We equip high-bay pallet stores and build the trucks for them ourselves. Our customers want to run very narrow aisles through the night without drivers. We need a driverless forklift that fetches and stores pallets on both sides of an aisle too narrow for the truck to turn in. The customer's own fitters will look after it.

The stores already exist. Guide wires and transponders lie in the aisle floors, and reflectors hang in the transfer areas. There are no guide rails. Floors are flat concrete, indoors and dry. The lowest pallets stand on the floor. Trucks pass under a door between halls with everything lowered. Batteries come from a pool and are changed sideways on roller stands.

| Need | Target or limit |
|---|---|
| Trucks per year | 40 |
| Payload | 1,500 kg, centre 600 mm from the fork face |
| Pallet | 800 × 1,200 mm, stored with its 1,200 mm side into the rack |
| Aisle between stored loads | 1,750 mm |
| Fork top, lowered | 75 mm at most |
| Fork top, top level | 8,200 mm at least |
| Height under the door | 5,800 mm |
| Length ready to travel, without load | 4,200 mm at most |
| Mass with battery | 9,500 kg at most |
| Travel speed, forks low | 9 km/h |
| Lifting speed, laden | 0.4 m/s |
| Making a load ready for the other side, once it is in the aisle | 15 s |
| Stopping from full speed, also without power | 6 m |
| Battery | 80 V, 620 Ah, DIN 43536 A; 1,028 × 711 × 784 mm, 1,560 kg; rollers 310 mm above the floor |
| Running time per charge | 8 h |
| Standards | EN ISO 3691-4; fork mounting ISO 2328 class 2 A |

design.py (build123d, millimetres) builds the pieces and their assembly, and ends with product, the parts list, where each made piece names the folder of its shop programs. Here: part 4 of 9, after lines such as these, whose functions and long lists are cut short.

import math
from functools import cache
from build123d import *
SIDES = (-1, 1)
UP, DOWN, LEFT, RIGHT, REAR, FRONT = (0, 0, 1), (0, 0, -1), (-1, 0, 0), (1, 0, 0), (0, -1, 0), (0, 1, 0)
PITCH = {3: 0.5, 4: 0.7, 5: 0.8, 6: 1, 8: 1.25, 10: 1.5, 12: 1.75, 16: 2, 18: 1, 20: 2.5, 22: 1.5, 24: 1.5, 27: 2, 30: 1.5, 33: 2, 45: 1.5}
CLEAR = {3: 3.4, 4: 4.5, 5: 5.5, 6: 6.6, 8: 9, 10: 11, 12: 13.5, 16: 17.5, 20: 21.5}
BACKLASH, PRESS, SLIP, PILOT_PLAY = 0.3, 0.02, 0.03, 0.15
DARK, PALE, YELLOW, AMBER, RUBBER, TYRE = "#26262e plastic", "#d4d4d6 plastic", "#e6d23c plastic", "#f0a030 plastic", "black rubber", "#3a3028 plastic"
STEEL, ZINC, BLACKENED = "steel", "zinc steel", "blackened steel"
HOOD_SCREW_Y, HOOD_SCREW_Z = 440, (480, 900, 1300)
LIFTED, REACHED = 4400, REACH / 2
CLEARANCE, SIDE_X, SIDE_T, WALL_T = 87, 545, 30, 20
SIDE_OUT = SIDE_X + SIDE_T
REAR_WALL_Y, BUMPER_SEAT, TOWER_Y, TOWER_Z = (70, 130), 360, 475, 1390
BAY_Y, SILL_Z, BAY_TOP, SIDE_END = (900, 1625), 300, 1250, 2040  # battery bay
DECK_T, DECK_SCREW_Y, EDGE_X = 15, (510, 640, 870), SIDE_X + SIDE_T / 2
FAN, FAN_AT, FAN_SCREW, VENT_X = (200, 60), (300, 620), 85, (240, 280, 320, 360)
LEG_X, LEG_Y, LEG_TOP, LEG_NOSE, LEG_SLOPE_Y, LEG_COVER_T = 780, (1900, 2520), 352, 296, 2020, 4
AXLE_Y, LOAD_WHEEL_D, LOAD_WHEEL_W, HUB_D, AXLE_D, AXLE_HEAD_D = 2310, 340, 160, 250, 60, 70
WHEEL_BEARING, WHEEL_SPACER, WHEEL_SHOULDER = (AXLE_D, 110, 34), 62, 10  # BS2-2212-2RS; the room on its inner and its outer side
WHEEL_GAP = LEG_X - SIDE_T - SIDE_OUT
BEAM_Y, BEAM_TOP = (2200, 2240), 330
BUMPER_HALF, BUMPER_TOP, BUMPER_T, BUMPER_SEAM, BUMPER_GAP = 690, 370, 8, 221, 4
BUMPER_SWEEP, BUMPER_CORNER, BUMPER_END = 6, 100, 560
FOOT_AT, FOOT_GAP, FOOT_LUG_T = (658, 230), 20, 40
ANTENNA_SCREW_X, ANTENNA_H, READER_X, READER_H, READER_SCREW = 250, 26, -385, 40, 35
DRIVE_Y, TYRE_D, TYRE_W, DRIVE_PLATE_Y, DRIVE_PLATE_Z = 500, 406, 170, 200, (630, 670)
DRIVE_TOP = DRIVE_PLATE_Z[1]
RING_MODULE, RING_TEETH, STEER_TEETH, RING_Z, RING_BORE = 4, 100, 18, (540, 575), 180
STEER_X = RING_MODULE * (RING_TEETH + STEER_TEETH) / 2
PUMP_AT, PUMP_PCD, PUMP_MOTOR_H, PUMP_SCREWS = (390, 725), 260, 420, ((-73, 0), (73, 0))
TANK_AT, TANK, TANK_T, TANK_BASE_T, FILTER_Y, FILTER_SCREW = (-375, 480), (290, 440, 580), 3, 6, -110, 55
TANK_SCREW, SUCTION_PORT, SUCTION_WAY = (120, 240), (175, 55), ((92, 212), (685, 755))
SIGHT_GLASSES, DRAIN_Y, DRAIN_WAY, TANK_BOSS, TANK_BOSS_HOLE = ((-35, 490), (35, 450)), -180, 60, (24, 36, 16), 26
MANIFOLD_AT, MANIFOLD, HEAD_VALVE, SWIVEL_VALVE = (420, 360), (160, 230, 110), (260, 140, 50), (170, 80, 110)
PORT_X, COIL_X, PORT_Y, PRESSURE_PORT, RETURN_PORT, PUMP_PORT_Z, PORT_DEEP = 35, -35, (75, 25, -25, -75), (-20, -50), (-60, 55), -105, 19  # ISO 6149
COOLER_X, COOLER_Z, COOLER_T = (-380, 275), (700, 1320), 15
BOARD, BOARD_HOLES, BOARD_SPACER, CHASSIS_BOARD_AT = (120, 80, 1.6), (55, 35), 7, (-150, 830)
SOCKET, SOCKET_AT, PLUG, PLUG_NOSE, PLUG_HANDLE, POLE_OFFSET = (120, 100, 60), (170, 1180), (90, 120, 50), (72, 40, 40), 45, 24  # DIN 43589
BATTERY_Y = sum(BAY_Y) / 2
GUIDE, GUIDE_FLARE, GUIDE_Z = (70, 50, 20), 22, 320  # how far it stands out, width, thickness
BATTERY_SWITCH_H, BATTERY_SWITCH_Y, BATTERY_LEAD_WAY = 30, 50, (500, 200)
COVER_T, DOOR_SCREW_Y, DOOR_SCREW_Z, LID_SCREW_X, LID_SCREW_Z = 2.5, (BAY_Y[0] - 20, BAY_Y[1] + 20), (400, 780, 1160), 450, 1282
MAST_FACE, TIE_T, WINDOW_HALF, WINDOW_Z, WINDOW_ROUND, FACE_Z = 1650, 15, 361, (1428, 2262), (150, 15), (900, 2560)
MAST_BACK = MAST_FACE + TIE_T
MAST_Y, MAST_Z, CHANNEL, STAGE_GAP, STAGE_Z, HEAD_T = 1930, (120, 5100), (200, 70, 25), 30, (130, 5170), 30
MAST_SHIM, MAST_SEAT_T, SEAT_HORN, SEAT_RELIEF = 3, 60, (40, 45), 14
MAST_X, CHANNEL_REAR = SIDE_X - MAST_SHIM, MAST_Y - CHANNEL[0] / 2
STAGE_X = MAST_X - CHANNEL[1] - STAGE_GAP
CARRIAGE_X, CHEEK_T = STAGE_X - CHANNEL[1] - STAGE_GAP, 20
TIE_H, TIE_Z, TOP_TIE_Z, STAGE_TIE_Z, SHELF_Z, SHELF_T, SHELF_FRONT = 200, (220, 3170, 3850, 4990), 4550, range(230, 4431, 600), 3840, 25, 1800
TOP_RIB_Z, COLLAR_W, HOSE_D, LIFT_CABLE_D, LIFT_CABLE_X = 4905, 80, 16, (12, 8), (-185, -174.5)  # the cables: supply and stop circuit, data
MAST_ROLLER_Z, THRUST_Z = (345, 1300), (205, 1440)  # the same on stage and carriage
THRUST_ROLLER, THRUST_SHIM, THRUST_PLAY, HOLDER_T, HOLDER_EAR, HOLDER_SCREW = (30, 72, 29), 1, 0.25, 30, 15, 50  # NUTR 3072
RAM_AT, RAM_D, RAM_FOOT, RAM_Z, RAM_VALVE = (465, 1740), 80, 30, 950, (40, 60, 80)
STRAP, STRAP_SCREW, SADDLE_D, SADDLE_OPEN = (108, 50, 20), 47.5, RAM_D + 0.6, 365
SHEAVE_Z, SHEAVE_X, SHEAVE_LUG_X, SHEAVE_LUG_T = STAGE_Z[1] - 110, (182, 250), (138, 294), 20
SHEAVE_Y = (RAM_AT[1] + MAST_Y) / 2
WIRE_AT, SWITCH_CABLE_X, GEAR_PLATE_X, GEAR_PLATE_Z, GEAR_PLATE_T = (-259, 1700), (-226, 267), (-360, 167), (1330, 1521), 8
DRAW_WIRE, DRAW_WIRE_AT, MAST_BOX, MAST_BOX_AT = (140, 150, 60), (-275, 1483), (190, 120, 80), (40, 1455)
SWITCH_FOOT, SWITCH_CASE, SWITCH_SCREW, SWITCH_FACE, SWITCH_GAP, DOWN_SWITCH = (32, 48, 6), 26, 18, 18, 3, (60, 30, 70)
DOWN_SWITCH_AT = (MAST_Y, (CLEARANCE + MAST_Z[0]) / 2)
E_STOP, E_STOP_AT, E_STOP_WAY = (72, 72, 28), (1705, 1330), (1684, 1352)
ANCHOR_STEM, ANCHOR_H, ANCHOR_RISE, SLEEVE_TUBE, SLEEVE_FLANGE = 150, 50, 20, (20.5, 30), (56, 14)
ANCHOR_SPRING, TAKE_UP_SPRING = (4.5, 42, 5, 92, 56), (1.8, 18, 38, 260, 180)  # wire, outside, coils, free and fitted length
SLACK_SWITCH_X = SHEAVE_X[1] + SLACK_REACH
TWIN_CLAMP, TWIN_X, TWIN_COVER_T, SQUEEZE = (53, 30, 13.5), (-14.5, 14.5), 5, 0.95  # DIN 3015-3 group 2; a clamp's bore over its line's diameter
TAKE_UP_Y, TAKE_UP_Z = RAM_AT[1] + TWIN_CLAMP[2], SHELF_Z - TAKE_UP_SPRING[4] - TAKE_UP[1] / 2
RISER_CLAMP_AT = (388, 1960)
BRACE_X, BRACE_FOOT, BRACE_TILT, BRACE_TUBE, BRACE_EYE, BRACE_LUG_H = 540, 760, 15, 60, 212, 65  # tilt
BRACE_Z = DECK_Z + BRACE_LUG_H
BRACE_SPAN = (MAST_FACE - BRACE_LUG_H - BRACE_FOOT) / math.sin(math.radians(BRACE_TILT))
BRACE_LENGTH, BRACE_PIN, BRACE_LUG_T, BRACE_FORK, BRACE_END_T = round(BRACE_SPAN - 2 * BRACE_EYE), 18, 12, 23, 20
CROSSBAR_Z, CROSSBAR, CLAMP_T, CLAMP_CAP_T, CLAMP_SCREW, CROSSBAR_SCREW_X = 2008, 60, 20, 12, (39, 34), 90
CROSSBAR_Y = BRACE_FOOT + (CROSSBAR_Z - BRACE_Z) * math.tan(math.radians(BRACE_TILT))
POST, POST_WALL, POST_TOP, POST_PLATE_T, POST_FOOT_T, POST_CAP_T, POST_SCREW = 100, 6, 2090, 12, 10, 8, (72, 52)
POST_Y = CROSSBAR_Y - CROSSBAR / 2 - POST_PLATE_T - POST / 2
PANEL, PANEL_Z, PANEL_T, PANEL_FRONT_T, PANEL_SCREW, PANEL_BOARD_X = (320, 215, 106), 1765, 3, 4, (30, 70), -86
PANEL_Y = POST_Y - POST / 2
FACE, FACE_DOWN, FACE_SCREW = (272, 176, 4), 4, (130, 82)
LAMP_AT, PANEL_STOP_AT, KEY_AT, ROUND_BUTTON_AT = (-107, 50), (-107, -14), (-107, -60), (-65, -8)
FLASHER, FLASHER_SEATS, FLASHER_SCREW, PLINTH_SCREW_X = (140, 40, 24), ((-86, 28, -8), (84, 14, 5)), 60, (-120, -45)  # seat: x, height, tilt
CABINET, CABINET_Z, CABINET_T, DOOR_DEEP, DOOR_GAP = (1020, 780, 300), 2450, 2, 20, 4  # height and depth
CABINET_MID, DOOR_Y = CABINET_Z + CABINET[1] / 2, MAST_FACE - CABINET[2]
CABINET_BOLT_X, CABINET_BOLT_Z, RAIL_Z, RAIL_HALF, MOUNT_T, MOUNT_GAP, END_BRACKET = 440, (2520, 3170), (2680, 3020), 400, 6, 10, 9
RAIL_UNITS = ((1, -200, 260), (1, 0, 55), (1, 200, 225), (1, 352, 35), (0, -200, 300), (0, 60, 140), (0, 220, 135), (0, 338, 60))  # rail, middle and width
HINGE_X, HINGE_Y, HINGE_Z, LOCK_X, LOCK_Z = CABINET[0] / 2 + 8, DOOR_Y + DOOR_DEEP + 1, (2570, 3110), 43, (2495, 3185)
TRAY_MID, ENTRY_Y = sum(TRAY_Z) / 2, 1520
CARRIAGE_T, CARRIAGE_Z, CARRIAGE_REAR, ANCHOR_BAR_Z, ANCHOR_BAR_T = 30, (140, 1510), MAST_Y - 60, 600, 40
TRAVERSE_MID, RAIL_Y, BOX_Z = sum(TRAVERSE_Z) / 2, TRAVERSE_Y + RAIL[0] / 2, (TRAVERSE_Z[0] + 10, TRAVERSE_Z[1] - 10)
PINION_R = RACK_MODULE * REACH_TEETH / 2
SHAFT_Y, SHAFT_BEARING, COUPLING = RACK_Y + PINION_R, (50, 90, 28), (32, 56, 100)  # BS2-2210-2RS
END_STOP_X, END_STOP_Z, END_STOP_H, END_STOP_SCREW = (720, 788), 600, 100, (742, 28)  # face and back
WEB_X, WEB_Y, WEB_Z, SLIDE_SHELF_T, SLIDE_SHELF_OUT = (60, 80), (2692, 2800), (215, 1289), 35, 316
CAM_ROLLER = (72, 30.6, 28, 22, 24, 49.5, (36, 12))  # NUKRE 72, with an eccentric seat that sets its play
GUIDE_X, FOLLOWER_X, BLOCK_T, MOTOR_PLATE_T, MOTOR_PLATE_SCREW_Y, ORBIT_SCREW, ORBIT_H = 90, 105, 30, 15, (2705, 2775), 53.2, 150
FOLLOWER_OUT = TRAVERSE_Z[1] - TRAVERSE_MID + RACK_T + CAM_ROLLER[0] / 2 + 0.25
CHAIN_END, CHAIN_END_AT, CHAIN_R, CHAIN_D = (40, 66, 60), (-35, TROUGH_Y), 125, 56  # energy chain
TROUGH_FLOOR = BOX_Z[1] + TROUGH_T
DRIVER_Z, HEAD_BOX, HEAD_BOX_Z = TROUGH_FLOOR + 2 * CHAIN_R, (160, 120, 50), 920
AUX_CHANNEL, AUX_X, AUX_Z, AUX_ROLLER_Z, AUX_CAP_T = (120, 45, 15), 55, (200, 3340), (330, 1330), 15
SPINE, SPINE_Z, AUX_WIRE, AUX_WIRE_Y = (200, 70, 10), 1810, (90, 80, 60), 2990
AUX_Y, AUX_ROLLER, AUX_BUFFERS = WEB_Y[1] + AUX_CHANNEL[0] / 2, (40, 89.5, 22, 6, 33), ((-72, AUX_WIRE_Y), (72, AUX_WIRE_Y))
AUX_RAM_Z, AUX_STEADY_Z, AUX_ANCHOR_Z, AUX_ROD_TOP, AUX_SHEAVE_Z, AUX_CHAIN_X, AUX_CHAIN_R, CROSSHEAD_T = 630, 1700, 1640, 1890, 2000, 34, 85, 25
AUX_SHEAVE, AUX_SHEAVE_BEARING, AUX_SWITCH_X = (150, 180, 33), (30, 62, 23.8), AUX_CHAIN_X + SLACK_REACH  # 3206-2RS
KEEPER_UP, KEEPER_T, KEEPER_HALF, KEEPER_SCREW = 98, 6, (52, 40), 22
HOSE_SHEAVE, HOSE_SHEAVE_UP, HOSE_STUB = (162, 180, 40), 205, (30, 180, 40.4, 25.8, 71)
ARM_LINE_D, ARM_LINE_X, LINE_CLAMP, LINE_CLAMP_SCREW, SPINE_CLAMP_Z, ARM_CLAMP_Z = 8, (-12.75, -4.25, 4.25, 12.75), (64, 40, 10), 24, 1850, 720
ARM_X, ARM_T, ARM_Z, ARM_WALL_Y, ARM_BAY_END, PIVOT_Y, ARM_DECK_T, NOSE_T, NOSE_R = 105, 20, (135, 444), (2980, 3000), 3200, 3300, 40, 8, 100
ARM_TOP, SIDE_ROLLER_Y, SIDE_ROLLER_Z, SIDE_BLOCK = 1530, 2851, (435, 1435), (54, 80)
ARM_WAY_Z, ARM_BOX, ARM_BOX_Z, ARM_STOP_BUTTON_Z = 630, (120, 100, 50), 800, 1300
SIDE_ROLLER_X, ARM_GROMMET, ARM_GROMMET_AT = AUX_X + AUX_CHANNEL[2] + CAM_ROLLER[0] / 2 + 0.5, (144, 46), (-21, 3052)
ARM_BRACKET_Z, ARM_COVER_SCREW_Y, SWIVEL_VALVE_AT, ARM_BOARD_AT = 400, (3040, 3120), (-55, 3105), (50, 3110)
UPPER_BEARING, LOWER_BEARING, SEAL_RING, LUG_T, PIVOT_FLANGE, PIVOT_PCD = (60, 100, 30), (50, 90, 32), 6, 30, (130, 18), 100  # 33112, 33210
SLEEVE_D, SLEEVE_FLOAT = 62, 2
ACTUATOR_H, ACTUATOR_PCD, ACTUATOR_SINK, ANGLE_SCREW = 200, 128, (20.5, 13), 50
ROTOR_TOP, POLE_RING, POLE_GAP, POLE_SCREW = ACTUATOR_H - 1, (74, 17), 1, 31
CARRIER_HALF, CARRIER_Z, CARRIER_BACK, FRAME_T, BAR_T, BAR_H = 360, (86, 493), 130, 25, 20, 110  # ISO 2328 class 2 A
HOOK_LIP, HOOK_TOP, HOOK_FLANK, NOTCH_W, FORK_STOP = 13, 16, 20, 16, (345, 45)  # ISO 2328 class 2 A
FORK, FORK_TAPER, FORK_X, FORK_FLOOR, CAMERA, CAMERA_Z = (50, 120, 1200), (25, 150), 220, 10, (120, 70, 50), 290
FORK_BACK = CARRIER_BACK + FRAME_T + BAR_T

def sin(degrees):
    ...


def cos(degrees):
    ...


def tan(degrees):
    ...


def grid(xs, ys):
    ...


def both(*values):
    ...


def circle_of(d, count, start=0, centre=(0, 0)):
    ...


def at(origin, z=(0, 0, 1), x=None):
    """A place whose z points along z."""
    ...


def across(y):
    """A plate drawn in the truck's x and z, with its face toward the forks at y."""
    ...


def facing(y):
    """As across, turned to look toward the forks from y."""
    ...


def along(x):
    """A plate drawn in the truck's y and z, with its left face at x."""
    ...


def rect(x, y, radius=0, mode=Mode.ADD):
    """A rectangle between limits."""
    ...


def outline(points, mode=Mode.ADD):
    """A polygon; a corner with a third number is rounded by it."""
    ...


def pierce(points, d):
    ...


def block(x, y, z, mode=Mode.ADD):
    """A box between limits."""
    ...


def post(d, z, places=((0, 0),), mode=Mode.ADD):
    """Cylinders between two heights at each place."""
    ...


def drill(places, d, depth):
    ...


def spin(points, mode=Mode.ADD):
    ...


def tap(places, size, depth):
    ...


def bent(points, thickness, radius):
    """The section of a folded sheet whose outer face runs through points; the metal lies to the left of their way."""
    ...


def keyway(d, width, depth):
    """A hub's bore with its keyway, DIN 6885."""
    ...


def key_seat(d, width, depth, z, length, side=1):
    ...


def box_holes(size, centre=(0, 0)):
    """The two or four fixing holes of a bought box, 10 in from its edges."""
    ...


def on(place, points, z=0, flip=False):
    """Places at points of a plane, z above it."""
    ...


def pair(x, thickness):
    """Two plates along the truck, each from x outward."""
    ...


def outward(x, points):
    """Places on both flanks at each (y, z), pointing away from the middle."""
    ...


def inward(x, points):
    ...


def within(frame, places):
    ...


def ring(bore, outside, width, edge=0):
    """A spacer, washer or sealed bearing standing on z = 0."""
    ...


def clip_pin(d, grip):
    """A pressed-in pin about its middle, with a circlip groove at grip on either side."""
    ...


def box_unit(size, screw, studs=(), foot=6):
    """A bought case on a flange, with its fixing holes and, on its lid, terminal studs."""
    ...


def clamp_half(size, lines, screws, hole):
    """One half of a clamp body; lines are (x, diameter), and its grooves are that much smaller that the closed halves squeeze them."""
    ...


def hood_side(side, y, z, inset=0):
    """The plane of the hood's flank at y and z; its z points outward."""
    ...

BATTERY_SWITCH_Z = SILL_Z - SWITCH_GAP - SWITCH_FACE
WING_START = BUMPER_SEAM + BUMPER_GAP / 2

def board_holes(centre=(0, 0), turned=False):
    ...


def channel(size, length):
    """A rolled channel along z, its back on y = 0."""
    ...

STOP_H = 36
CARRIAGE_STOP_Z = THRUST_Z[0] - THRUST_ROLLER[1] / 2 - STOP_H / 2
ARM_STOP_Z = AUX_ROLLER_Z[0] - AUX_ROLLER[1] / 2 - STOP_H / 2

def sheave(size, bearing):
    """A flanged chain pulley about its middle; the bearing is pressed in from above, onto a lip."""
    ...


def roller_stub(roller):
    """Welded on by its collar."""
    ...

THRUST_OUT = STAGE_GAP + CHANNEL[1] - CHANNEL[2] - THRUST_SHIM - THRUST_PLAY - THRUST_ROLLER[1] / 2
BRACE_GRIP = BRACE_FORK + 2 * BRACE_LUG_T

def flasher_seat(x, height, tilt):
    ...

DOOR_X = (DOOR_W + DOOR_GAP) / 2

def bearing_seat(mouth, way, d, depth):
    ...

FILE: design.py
def make_aux_spine():
    """Ties both channels together against the moment of a load that stands to one side."""
    with BuildPart() as bar:
        add(channel(SPINE, AUX_Z[1] - SPINE_Z))
        drill([at((x, 0, SPINE_CLAMP_Z - SPINE_Z), REAR) for x in both(LINE_CLAMP_SCREW)], CLEAR[6], SPINE[2])
    return bar.part


LINE_CLAMP_HOLES = grid(both(LINE_CLAMP_SCREW), [0])


def line_clamp(hole):
    """Base or cap of the clamp for the four lines to the arm; two screws from behind draw the cap down on them."""
    return clamp_half(LINE_CLAMP, grid(ARM_LINE_X, [ARM_LINE_D]), LINE_CLAMP_HOLES, hole)


def make_aux_cap():
    with BuildPart() as plate:
        with BuildSketch():
            rect((-AUX_X - AUX_CHANNEL[1], AUX_X + AUX_CHANNEL[1]), (WEB_Y[1] - SPINE[1], AUX_WIRE_Y + 45), 8)
            pierce([(0, AUX_WIRE_Y)], 17)
            pierce(AUX_BUFFERS, 10)
            pierce(box_holes(AUX_WIRE, (0, AUX_WIRE_Y)), 5)
        extrude(amount=AUX_CAP_T)
    return plate.part


def chain_bracket(half, y, chain_y):
    with BuildPart() as plate:
        with BuildSketch():
            rect((-half, half), y)
            pierce(grid(both(AUX_CHAIN_X), [chain_y]), CLEAR[20])
        extrude(amount=SHELF_T)
    return plate.part

def make_aux_anchor_plate():
    """The chains' sprung anchors and the switches that watch them hang under it."""
    y = AUX_Y - AUX_CHAIN_R
    with BuildPart() as plate:
        add(chain_bracket(AUX_SWITCH_X + SWITCH_FOOT[0] / 2, (y - 35, WEB_Y[1]), y))
        tap(on(Pos(0, y), grid(both(AUX_SWITCH_X), both(SWITCH_SCREW)), 0, True), 4, 10)
    return plate.part


def make_crosshead():
    drop = AUX_SHEAVE_Z - AUX_ROD_TOP
    with BuildPart() as plate:
        with BuildSketch():
            rect((-35, 35), (-drop, KEEPER_UP))
            pierce([(0, 0)], AUX_SHEAVE_BEARING[0])
        extrude(amount=CROSSHEAD_T)
        tap([at((0, -drop, CROSSHEAD_T / 2), REAR)], 16, 32)
        tap([at((x, KEEPER_UP, CROSSHEAD_T / 2), FRONT) for x in both(KEEPER_SCREW)], 8, 16)
    return plate.part


def make_chain_keeper():
    """Its foot keeps slack chains on their sheaves, and its upright carries the hose sheave."""
    half, deep = KEEPER_HALF
    with BuildPart() as keeper:
        with BuildSketch(Plane.XZ):
            bent([(-half, HOSE_SHEAVE_UP - KEEPER_UP + 35), (-half, 0), (half, 0)], KEEPER_T, KEEPER_T)
        extrude(amount=deep, both=True)
        post(CLEAR[8], (0, KEEPER_T), grid([0], both(KEEPER_SCREW)), Mode.SUBTRACT)
    return keeper.part


def make_hose_stub():
    return roller_stub(HOSE_STUB)


def make_hose_sheave():
    """Runs dry on its stub."""
    (floor, rim, width), bore, flange = HOSE_SHEAVE, HOSE_STUB[0] + 0.3, 3
    half = [(bore, width / 2), (rim - 2, width / 2), (rim, width / 2 - 1), (rim, width / 2 - flange), (floor, width / 2 - flange)]
    with BuildPart() as pulley:
        spin([*half, *[(d, -z) for d, z in half[::-1]]])
    return pulley.part


AUX_CLIP_X = AUX_CHAIN_X + AUX_SHEAVE_BEARING[2] / 2


def make_crosshead_pin():
    return clip_pin(AUX_SHEAVE_BEARING[0], AUX_CLIP_X)


def make_crosshead_spacer():
    return ring(AUX_SHEAVE_BEARING[0] + 0.4, 39, AUX_CHAIN_X - AUX_SHEAVE_BEARING[2] / 2 - CROSSHEAD_T / 2, 0.5)


def make_aux_sheave():
    return sheave(AUX_SHEAVE, AUX_SHEAVE_BEARING)


# ---------------------------------------------------------------- arm and swivel
NOSE_START = PIVOT_Y - 30
UPPER_DECK_PINS = ((-80, 3225), (80, 3225))


def make_aux_stub():
    return roller_stub(AUX_ROLLER)


def make_side_roller_block():
    with BuildPart() as plate:
        with BuildSketch():
            RectangleRounded(*SIDE_BLOCK, 3)
            pierce([(0, 0)], CAM_ROLLER[2])
        extrude(amount=BLOCK_T)
    return plate.part


def make_arm_plate():
    """Its slots take the side rollers, which run on the channels' webs."""
    (low, high), rear, front = ARM_Z, AUX_Y - 48, ARM_WALL_Y[1] + 8
    with BuildPart() as plate:
        with BuildSketch():
            outline([(rear, AUX_ROLLER_Z[0] - 55, 25), (AUX_Y + 60, AUX_ROLLER_Z[0] - 55, 20), (ARM_WALL_Y[0] - 10, low, 15), (NOSE_START, low), (NOSE_START, high), (front, high, 10),
                     (front, ARM_TOP, 6), (rear, ARM_TOP, 25)])
            for z in SIDE_ROLLER_Z:
                rect((rear - 20, SIDE_ROLLER_Y + BLOCK_T + 34), [z + v for v in both(CAM_ROLLER[0] / 2 + 1)], 10, Mode.SUBTRACT)
                rect((rear, SIDE_ROLLER_Y + BLOCK_T), [z + v for v in both(SIDE_BLOCK[1] / 2 + 0.2)], mode=Mode.SUBTRACT)
        extrude(amount=ARM_T)
        tap([at((y, high, ARM_T / 2), FRONT) for y in ARM_COVER_SCREW_Y], 6, 14)
    return plate.part


def make_arm_wall():
    with BuildPart() as plate:
        with BuildSketch():
            rect((-ARM_X, ARM_X), (ARM_Z[0], ARM_TOP))
            rect((-30, 30), [ARM_WAY_Z + z for z in both(22)], 12, Mode.SUBTRACT)
            pierce(grid(both(LINE_CLAMP_SCREW), [ARM_CLAMP_Z]), CLEAR[6])
            pierce([*box_holes(ARM_BOX, (0, ARM_BOX_Z)), *box_holes(E_STOP, (0, ARM_STOP_BUTTON_Z))], 5)
        extrude(amount=ARM_WALL_Y[1] - ARM_WALL_Y[0])
    return plate.part


def make_arm_bracket():
    return chain_bracket(ARM_X, (AUX_Y + AUX_CHANNEL[0] / 2 + 4, ARM_WALL_Y[0]), AUX_Y + AUX_CHAIN_R)


def deck_outline(rear):
    outline([(-ARM_X, rear), (ARM_X, rear), (ARM_X, PIVOT_Y + ARM_X, NOSE_R + 0.3), (-ARM_X, PIVOT_Y + ARM_X, NOSE_R + 0.3)])


def make_upper_deck():
    _, seat, width = UPPER_BEARING
    with BuildPart() as deck:
        with BuildSketch():
            deck_outline(ARM_BAY_END)
            pierce([(0, PIVOT_Y)], seat - 10)
            pierce(UPPER_DECK_PINS, 8)  # for lifting eyes
        extrude(amount=ARM_DECK_T)
        bearing_seat((0, PIVOT_Y, ARM_DECK_T), UP, seat - PRESS, width)
    return deck.part


SWIVEL_VALVE_HOLES = [(SWIVEL_VALVE_AT[0] - y, SWIVEL_VALVE_AT[1] + x) for x, y in box_holes(SWIVEL_VALVE)]


def make_lower_deck():
    _, seat, width = LOWER_BEARING
    with BuildPart() as deck:
        with BuildSketch():
            deck_outline(ARM_WALL_Y[1])
            pierce([(0, PIVOT_Y)], seat - 10)
            pierce(circle_of(ACTUATOR_PCD, 4, 45, (0, PIVOT_Y)), CLEAR[12])
            pierce(SWIVEL_VALVE_HOLES, 8)
        extrude(amount=ARM_DECK_T)
        bearing_seat((0, PIVOT_Y, 0), DOWN, seat - PRESS, width)
        post(ACTUATOR_SINK[0], (0, ACTUATOR_SINK[1]), circle_of(ACTUATOR_PCD, 4, 45, (0, PIVOT_Y)), Mode.SUBTRACT)
        tap(on(Pos(), board_holes(ARM_BOARD_AT, True), ARM_DECK_T), 3, 9)
    return deck.part


def make_arm_nose():
    """Its tip on z = 0, y the height about its middle."""
    half, deep = ARM_X + NOSE_T, PIVOT_Y + ARM_X + NOSE_T - NOSE_START
    with BuildPart() as shell:
        with BuildSketch(Plane.XZ):
            bent([(-half, deep), (-half, 0), (half, 0), (half, deep)], NOSE_T, NOSE_R)
        extrude(amount=(ARM_Z[1] - ARM_Z[0]) / 2, both=True)
    return shell.part


def make_arm_cover():
    with BuildPart() as cover:
        with BuildSketch():
            rect((-ARM_X - ARM_T, ARM_X + ARM_T), (ARM_WALL_Y[1] + 20, ARM_BAY_END + 5), 4)
            pierce(grid(both(ARM_X + ARM_T / 2), ARM_COVER_SCREW_Y), CLEAR[6])
            with Locations(ARM_GROMMET_AT):
                RectangleRounded(*ARM_GROMMET, 16, mode=Mode.SUBTRACT)
        extrude(amount=COVER_T)
    return cover.part


def actuator_housing():
    with BuildPart() as housing:
        spin([(76.1, 0), (152, 0), (152, ACTUATOR_H), (76.1, ACTUATOR_H), (76.1, ACTUATOR_H - 35), (124, ACTUATOR_H - 35), (124, 35), (76.1, 35)])
        post(12, (0, 30), circle_of(ACTUATOR_PCD, 4, 45), Mode.SUBTRACT)
        post(4, (ACTUATOR_H - 12, ACTUATOR_H), grid(both(ANGLE_SCREW), [0]), Mode.SUBTRACT)
    return housing.part


POLE_HOLES = grid([0], both(POLE_SCREW))


def actuator_rotor():
    with BuildPart() as rotor:
        with BuildSketch(Plane.XY.offset(1)):
            Circle(38)
            keyway(LOWER_BEARING[0], PIVOT_KEY[0], 3.8)
        extrude(amount=ROTOR_TOP - 1)
        spin([(76, 35.2), (100, 35.2), (100, ACTUATOR_H - 35.2), (76, ACTUATOR_H - 35.2)])
        block((45, 61), (-8, 8), (35.2, ACTUATOR_H - 35.2))
        post(4, (ROTOR_TOP - 12, ROTOR_TOP), POLE_HOLES, Mode.SUBTRACT)
    return rotor.part


def angle_sensor():
    with BuildPart() as sensor:
        add(ring(POLE_RING[0] + 2 * POLE_GAP, 116, 18))
        post(CLEAR[4], (0, 18), grid(both(ANGLE_SCREW), [0]), Mode.SUBTRACT)
    return sensor.part


def pole_ring():
    """The pivot centres it, and two screws make it turn with the actuator's rotor; its slot lets the pivot's key pass."""
    with BuildPart() as body:
        with BuildSketch():
            Circle(POLE_RING[0] / 2)
            keyway(LOWER_BEARING[0] + 0.1, PIVOT_KEY[0] + 1, 4.5)
            pierce(POLE_HOLES, CLEAR[4])
        extrude(amount=POLE_RING[1])
    return body.part


UPPER_LUG_Z, LOWER_LUG_Z = ARM_Z[1] + SEAL_RING, ARM_Z[0] - SEAL_RING - SLEEVE_FLOAT - LUG_T
PIVOT_NUT_Z = LOWER_LUG_Z - SLEEVE_FLOAT
PIVOT_KEY, PIVOT_KEY_Z, PIVOT_THREAD = (14, 9, 140), ARM_Z[0] + ARM_DECK_T + ACTUATOR_H / 2, (PIVOT_NUT_Z - 14, PIVOT_NUT_Z + 1)


def make_pivot():
    big, small, top, (end, start) = UPPER_BEARING[0], LOWER_BEARING[0], UPPER_LUG_Z + LUG_T, PIVOT_THREAD
    step = ARM_Z[1] - ARM_DECK_T
    with BuildPart() as pivot:
        spin([(0, end), (42.5, end), (45, end + 1.25), (45, start), (42.5, start), (42.5, start + 4), (small - 2, start + 4), (small, start + 5), (small, step), (big - 3, step), (big, step + 1.5), (big, top),
              (PIVOT_FLANGE[0], top), (PIVOT_FLANGE[0], top + PIVOT_FLANGE[1] - 1), (PIVOT_FLANGE[0] - 2, top + PIVOT_FLANGE[1]), (0, top + PIVOT_FLANGE[1])])
        post(CLEAR[12], (top, top + PIVOT_FLANGE[1]), circle_of(PIVOT_PCD, 6, 30), Mode.SUBTRACT)
        key_seat(small, PIVOT_KEY[0], 5.5, PIVOT_KEY_Z, PIVOT_KEY[2])
    return pivot.part


def make_pivot_sleeve():
    """Slides in the lower lug, so that the nut sets both tapered bearings whatever the welded lugs' distance."""
    return ring(LOWER_BEARING[0] + SLIP, SLEEVE_D, LUG_T + 2 * SLEEVE_FLOAT, 0.5)


def seal_ring(bearing):
    """Bears on the cone and covers the bearing with a gap seal."""
    bore, outside, _ = bearing
    with BuildPart() as body:
        spin([(bore + 0.2, 0), (bore + 16, 0), (bore + 16, 0.8), (outside + 8, 0.8), (outside + 8, SEAL_RING - 1), (outside + 6, SEAL_RING), (bore + 0.2, SEAL_RING)])
    return body.part


def make_upper_seal_ring():
    return seal_ring(UPPER_BEARING)


def make_lower_seal_ring():
    return seal_ring(LOWER_BEARING)


# ---------------------------------------------------------------- carrier and forks; y from the pivot toward the fork tips
def carrier_lug(bore, screws):
    with BuildPart() as lug:
        with BuildSketch():
            outline([(-74, -74, 70), (74, -74, 70), (74, CARRIER_BACK), (-74, CARRIER_BACK)])
            pierce([(0, 0)], bore + SLIP)
            if screws:
                pierce(circle_of(PIVOT_PCD, 6, 30), 12)
        extrude(amount=LUG_T)
    return lug.part


def make_upper_lug():
    return carrier_lug(UPPER_BEARING[0], True)


def make_lower_lug():
    return carrier_lug(SLEEVE_D, False)


def make_carrier_frame():
    with BuildPart() as plate:
        with BuildSketch():
            rect((-CARRIER_HALF, CARRIER_HALF), (CARRIER_Z[0] + HOOK_LIP, CARRIER_Z[1] - HOOK_LIP))
            for side in SIDES:
                rect((side * 110, side * 300), (CARRIER_Z[0] + BAR_H + 15, CARRIER_Z[1] - BAR_H - 15), 30, Mode.SUBTRACT)
            pierce(box_holes(CAMERA, (0, CAMERA_Z)), 5)
        extrude(amount=FRAME_T)
    return plate.part


HOOK_DEEP = (BAR_T - HOOK_TOP) / tan(HOOK_FLANK)


def carrier_bar_blank():
    with BuildPart() as bar:
        with BuildSketch():
            rect((-CARRIER_HALF, CARRIER_HALF), (-BAR_H, 0))
            for x in both(FORK_X - 40, FORK_X, FORK_X + 40):
                rect((x - NOTCH_W / 2, x + NOTCH_W / 2), (-HOOK_LIP, 0), mode=Mode.SUBTRACT)
            pierce(grid(both(FORK_STOP[0]), [-FORK_STOP[1]]), 12)
        extrude(amount=BAR_T)
    return bar.part


def make_carrier_bar():
    """The forks' hooks bear on the bevel along y = 0, and the notches take their latch pins."""
    with BuildPart() as bar:
        add(carrier_bar_blank())
        with BuildSketch(Plane.YZ):
            outline([(0, HOOK_TOP), (0, BAR_T), (-HOOK_DEEP, BAR_T)])
        extrude(amount=CARRIER_HALF, both=True, mode=Mode.SUBTRACT)
    return bar.part


FORK_FACE, FORK_TOP, LATCH_Y, LATCH_THREAD = FORK_BACK + FORK[0], CARRIER_Z[1] + 45, FORK_BACK - HOOK_TOP / 2, 36


def fork():
    """Forged, with welded hooks; its tip is tapered both ways to find a pallet that stands aside."""
    (low, high), (thick, width, length), (narrow, run) = CARRIER_Z, FORK, FORK_TAPER
    blade, tip, root, lip = FORK_FLOOR + thick, FORK_FACE + length, FORK_BACK - HOOK_TOP - 0.3, FORK_BACK - BAR_T - 0.3
    with BuildPart() as tine:
        with BuildSketch():
            outline([(FORK_BACK, FORK_FLOOR, 30), (tip - 600, FORK_FLOOR), (tip, blade - 14, 5), (tip, blade, 5), (FORK_FACE, blade, 25), (FORK_FACE, FORK_TOP, 20), (CARRIER_BACK, FORK_TOP, 12),
                     (CARRIER_BACK, high - HOOK_DEEP), (lip, high - HOOK_DEEP), (root, high), (FORK_BACK, high), (FORK_BACK, low - 0.4), (root, low - 0.4), (lip, low + HOOK_DEEP - 0.4),
                     (CARRIER_BACK, low + HOOK_DEEP - 0.4), (CARRIER_BACK, low - 32, 10), (FORK_BACK, low - 32, 5)])
        extrude(amount=width)
        with BuildSketch(Plane.XZ):
            outline([(0, 0), (tip - run, 0), (tip, narrow, 15), (tip, width - narrow, 15), (tip - run, width), (0, width)])
        extrude(amount=-FORK_TOP, mode=Mode.INTERSECT)
        drill([at((LATCH_Y, FORK_TOP, width / 2), FRONT)], 20, LATCH_THREAD)
        drill([at((LATCH_Y, FORK_TOP, width / 2), FRONT)], NOTCH_W - 0.5, FORK_TOP - high + HOOK_DEEP)
    return tine.part


def latch_pin():
    d, tip = NOTCH_W - 1, CARRIER_Z[1] - HOOK_LIP + 2 - FORK_TOP
    with BuildPart() as pin:
        spin([(0, tip), (d, tip), (d, 2 - LATCH_THREAD), (20, 2 - LATCH_THREAD), (20, 0), (26, 0), (26, 6), (12, 6), (12, 14), (33, 16), (33, 26), (0, 28)])
    return pin.part


def camera():
    with BuildPart() as unit:
        add(box_unit(CAMERA, 5))
        post(26, (CAMERA[2], CAMERA[2] + 4), grid(both(18), [0]))
    return unit.part


# ---------------------------------------------------------------- places
STEERING = Pos(0, DRIVE_Y, 0)
MOTOR = Pos(0, DRIVE_Y, DRIVE_TOP)
STEER_MOTOR = Pos(STEER_X, DRIVE_Y, DRIVE_TOP)
STEER_PINION = STEER_MOTOR * Rot(0, 0, 180 / STEER_TEETH)
PUMP = Pos(*PUMP_AT, DRIVE_TOP) * Rot(0, 0, 90)
TANK_FLOOR = Pos(*TANK_AT, DRIVE_TOP + TANK_BASE_T)
FILTER, SUCTION = TANK_FLOOR * Pos(0, FILTER_Y, TANK[2]), TANK_FLOOR * along(TANK[0] / 2) * Pos(*SUCTION_PORT)
SIGHT_BOSSES, DRAIN_BOSS = on(TANK_FLOOR * across(-TANK[1] / 2), SIGHT_GLASSES), TANK_FLOOR * at((0, DRAIN_Y, -TANK_BASE_T), DOWN)
LIFT_VALVES, SOCKET_SEAT = Pos(*MANIFOLD_AT, DRIVE_TOP), at((SOCKET_AT[0], BAY_Y[0], SOCKET_AT[1]), FRONT, UP)
COOLER = across(BAY_Y[0] - WALL_T - COOLER_T)
LEG_MID, LOAD_AXLE = SIDE_OUT + WHEEL_GAP / 2, [(AXLE_Y, LOAD_WHEEL_D / 2)]
WHEEL_BEARING_X = (SIDE_OUT + WHEEL_SPACER, LEG_X - SIDE_T - WHEEL_SHOULDER - WHEEL_BEARING[2])
WHEEL_BRAKES, FANS = outward(SIDE_OUT, LOAD_AXLE), on(Pos(), grid(both(FAN_AT[0]), FAN_AT[1:]), TOWER_Z - FAN[1])
DOWN_SWITCH_SEAT = at((SIDE_X - MAST_SEAT_T, *DOWN_SWITCH_AT), LEFT)
GUIDES = [at((side * SIDE_OUT, y, GUIDE_Z + GUIDE[2] * (side != end)), (0, 0, side * end), (side, 0, 0)) for side in SIDES for end, y in zip(SIDES, BAY_Y)]
BATTERY_STOPS = [Pos(side * EDGE_X, BATTERY_Y, SILL_Z) * Rot(0, 0, 90 - 90 * side) for side in SIDES]
BATTERY_SWITCHES = [at((side * SIDE_X, BATTERY_Y + side * BATTERY_SWITCH_Y, BATTERY_SWITCH_Z), (-side, 0, 0), DOWN) for side in SIDES]  # under the battery's way, each looks up at its stop
SCANNERS = [across(REAR_WALL_Y[0]), facing(BEAM_Y[1])]
ANTENNAS = [at((0, sum(y) / 2, CLEARANCE), DOWN, way) for y, way in ((REAR_WALL_Y, RIGHT), (BEAM_Y, LEFT))]
READER = ANTENNAS[0] * Pos(READER_X, 0)
WINGS = [at((side * WING_START, 0, (CLEARANCE + BUMPER_TOP) / 2), (-side * sin(BUMPER_SWEEP), cos(BUMPER_SWEEP), 0), (side * cos(BUMPER_SWEEP), sin(BUMPER_SWEEP), 0)) for side in SIDES]
HOOD_SCREWS = [hood_side(side, HOOD_SCREW_Y, z).location for side in SIDES for z in HOOD_SCREW_Z]
FEET = grid(both(FOOT_AT[0]), FOOT_AT[1:])

STAGE, CARRIAGE, SLIDE = Pos(0, 0, LIFTED / 2), Pos(0, 0, LIFTED), Pos(REACHED, 0, LIFTED)
RAMS = grid(both(RAM_AT[0]), RAM_AT[1:])
RAM_STRAPS = [strap for z in (SHELF_Z, TOP_RIB_Z) for strap in on(Pos(), RAMS, z + (SHELF_T - STRAP[2]) / 2)]
SHEAVE_AXIS = [(SHEAVE_Y, SHEAVE_Z)]
SHEAVES = [STAGE * place for x in SHEAVE_X for place in outward(x, SHEAVE_AXIS)]
STAGE_STUBS = within(STAGE, outward(STAGE_X, grid([MAST_Y], MAST_ROLLER_Z)))
CARRIAGE_STUBS = within(CARRIAGE, outward(CARRIAGE_X, grid([MAST_Y], MAST_ROLLER_Z)))
STAGE_THRUST, CARRIAGE_THRUST = ([frame * at((side * (x + THRUST_SHIM), MAST_Y, z), (0, -side, 0), (side, 0, 0)) for side in SIDES for z in THRUST_Z]
                                 for frame, x in ((STAGE, STAGE_X), (CARRIAGE, CARRIAGE_X)))
ARM_STUBS = within(SLIDE, inward(ARM_X, grid([AUX_Y], AUX_ROLLER_Z)))
SIDE_ROLLERS = on(SLIDE * across(SIDE_ROLLER_Y), grid(both(SIDE_ROLLER_X), SIDE_ROLLER_Z))
END_STOPS = [CARRIAGE * Pos(0, 0, END_STOP_Z - side * END_STOP_H / 2) * Rot(0, 90 - 90 * side, 0) for side in SIDES]
GEAR_FACE = MAST_BACK + GEAR_PLATE_T
HEIGHT_ENCODER, TERMINAL_BOX = (at((x, GEAR_FACE, z), FRONT) for x, z in (DRAW_WIRE_AT, MAST_BOX_AT))
SLACK_SWITCHES = [at((side * SLACK_SWITCH_X, RAM_AT[1], SHELF_Z), DOWN, (side, 0, 0)) for side in SIDES]
TAKE_UPS, RISER_CLAMP = on(across(TAKE_UP_Y), grid(both(SHEAVE_X[0]), [TAKE_UP_Z])), at((RISER_CLAMP_AT[0], MAST_BACK, RISER_CLAMP_AT[1]), FRONT)
CARRIAGE_CLAMPS = on(CARRIAGE * across(MAST_Y + TWIN_CLAMP[2]), grid(both(SHEAVE_X[0]), [ANCHOR_BAR_Z + ANCHOR_BAR_T / 2]))
TWIN_H, SLEEVE_END = 2 * TWIN_CLAMP[2], SHELF_T + ANCHOR_SPRING[4] + SLEEVE_FLANGE[1]
E_STOPS = [*outward(MAST_X, [E_STOP_AT]), SLIDE * at((0, ARM_WALL_Y[1], ARM_STOP_BUTTON_Z), FRONT)]
MAST_ANCHORS = on(Pos(), grid(both(SHEAVE_X[1]), RAM_AT[1:]), SHELF_Z + SHELF_T)
CARRIAGE_ANCHORS = on(CARRIAGE, grid(both(SHEAVE_X[1]), [MAST_Y]), ANCHOR_BAR_Z + ANCHOR_BAR_T)
SLIDE_ANCHORS = on(SLIDE, grid(both(AUX_CHAIN_X), [AUX_Y - AUX_CHAIN_R]), AUX_ANCHOR_Z + SHELF_T)
ARM_ANCHORS = on(SLIDE, grid(both(AUX_CHAIN_X), [AUX_Y + AUX_CHAIN_R]), ARM_BRACKET_Z + SHELF_T)

BRACE_HEAD = (MAST_FACE - BRACE_LUG_H, BRACE_Z + BRACE_SPAN * cos(BRACE_TILT))
BRACE_FEET = [Pos(side * BRACE_X, BRACE_FOOT, BRACE_Z) * Rot(-BRACE_TILT, 0, 0) for side in SIDES]
BRACE_EYES = [foot * end for foot in BRACE_FEET for end in (Pos(), Pos(0, 0, BRACE_SPAN) * Rot(180, 0, 0))]
BRACE_LUGS = [*pair(BRACE_X - BRACE_GRIP / 2, BRACE_LUG_T), *pair(BRACE_X + BRACE_FORK / 2, BRACE_LUG_T)]
BRACE_PINS = outward(BRACE_X - BRACE_GRIP / 2, [(BRACE_FOOT, BRACE_Z), BRACE_HEAD])
BRACE_START = (BRACE_SPAN - BRACE_LENGTH) / 2
POST_PLATE = across(CROSSBAR_Y - CROSSBAR / 2)
NAVIGATOR = Pos(0, POST_Y, POST_TOP)
PANEL_BACK = across(PANEL_Y) * Pos(0, PANEL_Z)
PANEL_FACE = PANEL_BACK * Pos(0, -FACE_DOWN, PANEL[2] + PANEL_FRONT_T + FACE[2])
PLINTH = Pos(0, PANEL_Y - PANEL[2] / 2, PANEL_Z + PANEL[1] / 2)
FLASHERS = [PLINTH * flasher_seat(*seat) for seat in FLASHER_SEATS]
CABINET_BACK = across(MAST_FACE)
RAILS = on(CABINET_BACK, grid([0], RAIL_Z), CABINET_T + MOUNT_GAP + MOUNT_T)
RAIL_SEATS = [RAILS[rail] * Pos(x, 0) for rail, x, _ in RAIL_UNITS]
END_BRACKETS = [seat * Pos(x, 0) for seat, (_, _, width) in zip(RAIL_SEATS, RAIL_UNITS) for x in both((width + END_BRACKET) / 2)]
DOORS = [at((side * DOOR_X, DOOR_Y, CABINET_MID), FRONT) for side in SIDES]
LOCKS = [across(DOOR_Y) * Pos(LOCK_X, z) * Rot(0, 0, 90) for z in LOCK_Z]
TRAY = CABINET_BACK * Pos(0, TRAY_MID)

SHELVES = [SLIDE * Pos(0, 0, TRAVERSE_MID) * Rot(0, 90 - 90 * side, 0) * Pos(0, 0, SLIDE_SHELF_OUT - SLIDE_SHELF_T) for side in SIDES]
FOLLOWERS = grid(both(FOLLOWER_X), [TRAVERSE_MID + z for z in both(FOLLOWER_OUT)])
ROLLER_BLOCKS = [SLIDE * across(WEB_Y[0]) * Pos(*place) * Rot(0, 0, turn) for place, turn in zip(FOLLOWERS, (180, 270, 90, 0))]
GUIDE_AXES = grid(both(GUIDE_X), [RAIL_Y])
CHAIN_ENDS = [CARRIAGE * Pos(*CHAIN_END_AT, TROUGH_FLOOR), SLIDE * Pos(*CHAIN_END_AT, DRIVER_Z)]
SHAFT = SLIDE * Pos(0, SHAFT_Y, TRAVERSE_MID) * Rot(0, 0, -90 - math.degrees(REACHED / PINION_R))
SHAFT_ENDS = [SHAFT * Rot(90 - 90 * side, 0, 0) for side in SIDES]
ORBIT = SLIDE * Pos(0, SHAFT_Y, WEB_Z[1] + MOTOR_PLATE_T)
HEAD_VALVES = SLIDE * across(WEB_Y[0]) * Pos(0, TRAVERSE_MID)
HEAD_BOX_SEAT, ARM_BOX_SEAT = SLIDE * across(WEB_Y[0]) * Pos(0, HEAD_BOX_Z), SLIDE * at((0, ARM_WALL_Y[1], ARM_BOX_Z), FRONT)
AUX_RAM, AUX_STEADY = SLIDE * Pos(0, AUX_Y, AUX_RAM_Z) * Rot(0, 0, 90), SLIDE * Pos(0, AUX_Y, AUX_STEADY_Z)
AUX_SWITCHES = [SLIDE * at((side * AUX_SWITCH_X, AUX_Y - AUX_CHAIN_R, AUX_ANCHOR_Z), DOWN, (side, 0, 0)) for side in SIDES]
KEEPER, HOSE_AXLE = SLIDE * Pos(0, AUX_Y, AUX_SHEAVE_Z + KEEPER_UP), SLIDE * at((0, AUX_Y, AUX_SHEAVE_Z + HOSE_SHEAVE_UP), RIGHT)
SPINE_CLAMP, ARM_CLAMP = SLIDE * at((0, WEB_Y[1] - SPINE[1] + SPINE[2], SPINE_CLAMP_Z), FRONT), SLIDE * across(ARM_WALL_Y[0]) * Pos(0, ARM_CLAMP_Z)
AUX_SHEAVES = within(SLIDE, outward(AUX_CHAIN_X, [(AUX_Y, AUX_SHEAVE_Z)]))
AUX_ENCODER = SLIDE * Pos(0, AUX_WIRE_Y, AUX_Z[1] + AUX_CAP_T)
ARM_FLOOR = SLIDE * Pos(0, 0, ARM_Z[0] + ARM_DECK_T)

ACTUATOR = ARM_FLOOR * Pos(0, PIVOT_Y)
SWIVEL_VALVES = ARM_FLOOR * Pos(*SWIVEL_VALVE_AT) * Rot(0, 0, 90)
CARRIER = SLIDE * Pos(0, PIVOT_Y) * Rot(0, 0, 90)
CAMERA_SEAT = CARRIER * facing(CARRIER_BACK + FRAME_T) * Pos(0, CAMERA_Z)
BOARDS = [COOLER * Pos(*CHASSIS_BOARD_AT), PANEL_BACK * Pos(PANEL_BOARD_X, 0, PANEL_T) * Rot(0, 0, 90), ARM_FLOOR * Pos(*ARM_BOARD_AT) * Rot(0, 0, 90)]


def above(places, z, flip=False):
    return [place * Pos(0, 0, z) * Rot(180 * flip, 0, 0) for place in places]


def on_each(places, points, z, flip=False):
    return [spot for place in places for spot in on(place, points, z, flip)]


def halves(clamp):
    return [clamp, *above([clamp], TWIN_H, True)]


def astride(holders, z):
    """Places on the thrust pins, z to either side of their holders."""
    return [*on_each(holders, [(THRUST_OUT, 0)], z), *on_each(holders, [(THRUST_OUT, 0)], -z, True)]


def holder_screws(holders):
    return [holder * at((HOLDER_EAR, y, 0), RIGHT) for holder in holders for y in both(HOLDER_SCREW)]


def strap_screws(straps):
    return [strap * at((x, STRAP[1], STRAP[2] / 2), FRONT) for strap in straps for x in both(STRAP_SCREW)]


def fixings(places, size, foot=6):
    """Where the screws of bought boxes stand."""
    return on_each(places, box_holes(size), foot)


def channel_stops(x, y, z, opening):
    """The stop blocks of two channels that open outward (1) or inward (-1), their screws toward the forks."""
    return [at((side * x, y, z + side * opening * STOP_H / 2), (0, 0, -side * opening), FRONT) for side in SIDES]


def stop_screws(stops, size):
    return [stop * at((size[0] / 2, (size[1] + size[2]) / 2, STOP_H / 2), RIGHT) for stop in stops]


CARRIAGE_STOPS = within(STAGE, channel_stops(STAGE_X, MAST_Y, CARRIAGE_STOP_Z, -1))
ARM_STOPS = within(SLIDE, channel_stops(AUX_X, AUX_Y, ARM_STOP_Z, 1))


# ---------------------------------------------------------------- words for the product
GEARBOX, DRIVE_WHEEL = "helical bevel wheel gearbox 20:1, 1250 N m", "drive wheel 406 x 170, polyurethane on iron"
LOAD_WHEEL = "load wheel 340 x 160, polyurethane on iron, bored 110, with brake recess"
HUB_BRAKE, WHEEL_ROLLERS = "spring-applied wheel brake 24 V 80 W, 300 N m", "sealed spherical roller bearing BS2-2212-2RS"
SLEWING, BRAKE = "four-point slewing bearing 180 x 340 x 59", "spring-applied brake 24 V 50 W, 40 N m"
TRACTION, STEERER = "induction motor 80 V 7 kW, 2750 rpm", "steering gear motor 80 V 0.8 kW, 40:1"
PUMP_UNIT, CELLS = "induction motor 80 V 20 kW, 2900 rpm", "lead-acid traction battery 80 V 620 Ah, DIN 43536 A"
LIFT_RAM, AUX_CYLINDER = "hydraulic cylinder 70/63 x 3600 with holding valve", "hydraulic cylinder 70/63 x 900 with holding valve"
ORBITAL, ROTARY = "hydraulic orbital motor 160 cm3, SAE A, shaft 32", "hydraulic rotary actuator 180 deg, 1500 N m, hollow shaft"
SCANNER, NAV_LASER, KEYPAD = "safety laser scanner 24 V 19 W, 190 deg", "navigation laser 24 V 12 W, 360 deg", "operator terminal 24 V 4 W, CAN"
STOP_BUTTON, LOCK, RIGHT_HINGE, LEFT_HINGE = "emergency stop in its case, 2 NC", "quarter-turn lock M22", "weld-on hinge 80 with loose pin, right", "weld-on hinge 80 with loose pin, left"
CONNECTOR, RING_ENCODER = "keyed battery connector DIN 43589, 80 V 640 A, socket and plug with handle", "two-channel magnetic ring encoder 24 V with pole ring 50 x 74, CANopen Safety"
JUNCTION_BOX = "terminal box 24 V 10 A with Ethernet coupler, IP65"


def made(folder, material, finish, **more):
    return {"folder": folder, "material": material, "finish": finish, **more}


def bought(what, finish, grams, **more):
    return {"bought": what, "finish": finish, "grams": grams, **more}


def each(name, first, last):
    return [f"{name}-{k}" for k in range(first, last + 1)]


def put(names, way=None, travel=0, path=None):
    return {"put": names, **({"path": path} if path else {"from": way, "travel": travel} if way else {})}


def joined(how, one, *others):
    return [[one, other, how] for other in others]


def paired(how, ones, others):
    return [[one, other, how] for one, other in zip(ones, others)]


def threads(d, z, points=((0, 0),), male=False):
    return [{"male": male, "d": d, "pitch": PITCH[d], "from": [x, y, z[0]], "to": [x, y, z[1]]} for x, y in points]


def thread(d, start, end):
    return [{"male": False, "d": d, "pitch": PITCH[d], "from": list(start), "to": list(end)}]


def port_threads(ports):
    return [entry for port, size in ports for entry in thread(size, spot(port), spot(port, z=-PORT_DEEP))]


def fitting(what, size, grams):
    return bought(f"{what} on a stud M{size[0]} x {PITCH[size[0]]}", ZINC, grams, material="steel", threads=threads(size[0], (0, 3 - PORT_DEEP), male=True))


def follower(what, size, grams):
    return bought(what, STEEL, grams, material="steel", threads=threads(size[4], (-size[3], -size[5]), male=True))


def follower_lock(size, grams):
    return bought(f"cam follower nut M{size[4]} x 1.5", ZINC, grams, material="steel", threads=threads(size[4], (0, size[6][1])))


THRUST_COUNT, OF_STAGE, OF_CARRIAGE = {"shim": 4, "holder": 4, "screw": 8, "pin": 4, "roller": 8, "clip": 8}, 0, 1


def thrust(name, owner):
    return each(f"Thrust {name}", owner * THRUST_COUNT[name] + 1, (owner + 1) * THRUST_COUNT[name])


def thrust_joins(owner):
    return paired("press", thrust("pin", owner) * 3, thrust("holder", owner) + thrust("roller", owner))


def thrust_pieces(owner):
    return [copy for name, count in THRUST_COUNT.items() for copy in thrust(name, owner)]


def thrust_steps(owner):
    some = lambda name, *numbers: [thrust(name, owner)[k - 1] for k in numbers]
    return [put(some("shim", 1, 2), LEFT, 5), put(some("shim", 3, 4), RIGHT, 5), put(some("holder", 1, 2), LEFT, 20), put(some("holder", 3, 4), RIGHT, 20),
            put(some("screw", 1, 2, 3, 4), LEFT, 37), put(some("screw", 5, 6, 7, 8), RIGHT, 37), put(some("pin", 1, 2, 3, 4), REAR, 70),
            put(some("roller", 1, 2, 7, 8), FRONT, 40), put(some("roller", 3, 4, 5, 6), REAR, 40), put(some("clip", 1, 2, 7, 8), FRONT, 10), put(some("clip", 3, 4, 5, 6), REAR, 10)]


def sprung_anchor_steps(first, spring):
    """Under the plate, on two anchors' stems: spring, sleeve, nut and lock nut."""
    return [put(each("Anchor spring", spring, spring + 1), DOWN, 108), put(each("Anchor sleeve", spring, spring + 1), DOWN, 108),
            put(each("Anchor nut", first, first + 1), DOWN, 38), put(each("Anchor lock nut", first, first + 1), DOWN, 20)]


def twin_clamp_steps(name, half, number, travel=20):
    return [*[put([copy], REAR, travel) for copy in (*each(name, half, half + 1), f"Clamp cover-{number}")], put([f"Clamp bolt-{number}"], REAR, travel + 40)]


def spot(place, x=0, y=0, z=0):
    return [round(v, 2) for v in (place * Pos(x, y, z)).position]


def hinge(name, parent, body, place, axis, **more):
    return {"name": name, "type": "hinge", "on": parent, "moves": body, "at": place, "axis": axis, **more}


def slide(name, parent, body, place, axis, ends, **more):
    return {"name": name, "type": "slide", "on": parent, "moves": body, "at": place, "axis": axis, "range": ends, **more}


def laid(d, finish, *way):
    """A cable or hose round corners; a body's name holds for the corners after it, and a corner's fourth number is its radius."""
    corners, body, through = [], "chassis", []
    for item in way:
        body, corners = (item, corners) if isinstance(item, str) else (body, corners + [(body, Vector(*item[:3]), item[3] if len(item) > 3 else BEND * d)])
    ways = [(b - a).normalized() for (_, a, _), (_, b, _) in zip(corners, corners[1:])]
    for (body, corner, radius), before, after in zip(corners, ways[:1] + ways, ways + ways[-1:]):
        back = radius * tan(before.get_angle(after) / 2)
        for point, heading in ((corner - before * back, before), (corner + after * back, after)):
            if not through or math.dist(through[-1][1], tuple(point)) > 0.5:
                through.append([body, [round(v, 1) for v in point], [round(v, 3) for v in heading]])
    return {"d": d, "finish": finish, "through": through}


BEND = 3.3  # radius over diameter
PLUS, MINUS, PHASE, SIGNAL = "#b02018 rubber", RUBBER, "#d87818 rubber", "#3a3a3e rubber"
ANCHOR_BODIES, TAKE_UP_BODIES = ("left chain anchor", "right chain anchor", "left aux anchor", "right aux anchor"), ("cable takeup", "hose takeup")


def stud(unit, size, x=0, z=0):
    """The tip of a terminal stud on the cooling plate."""
    return spot(COOLER, unit[0] + x, unit[1] + z, size[2] + 12)


def link(d, finish, a, b, y):
    return laid(d, finish, a, (a[0], y, a[2]), (b[0], y, b[2]), b)


def from_key(k, end, y):
    """One of the key switch's two leads, through the panel's grommet and down the post to the power panel."""
    start, x, z, down = spot(PANEL_FACE, KEY_AT[0] + 5 - 10 * k, KEY_AT[1], -30), 1.5 - 3.5 * k, PANEL_Z - 8.5, POST_Y - 33
    return laid(3, PLUS, start, (start[0], PANEL_Y - 58 + 4 * k, start[2]), (x, PANEL_Y - 58 + 4 * k, z), (x, down, z), (x, down + 9, 1305), (end[0], y, 1305), (end[0], y, end[2]), end)
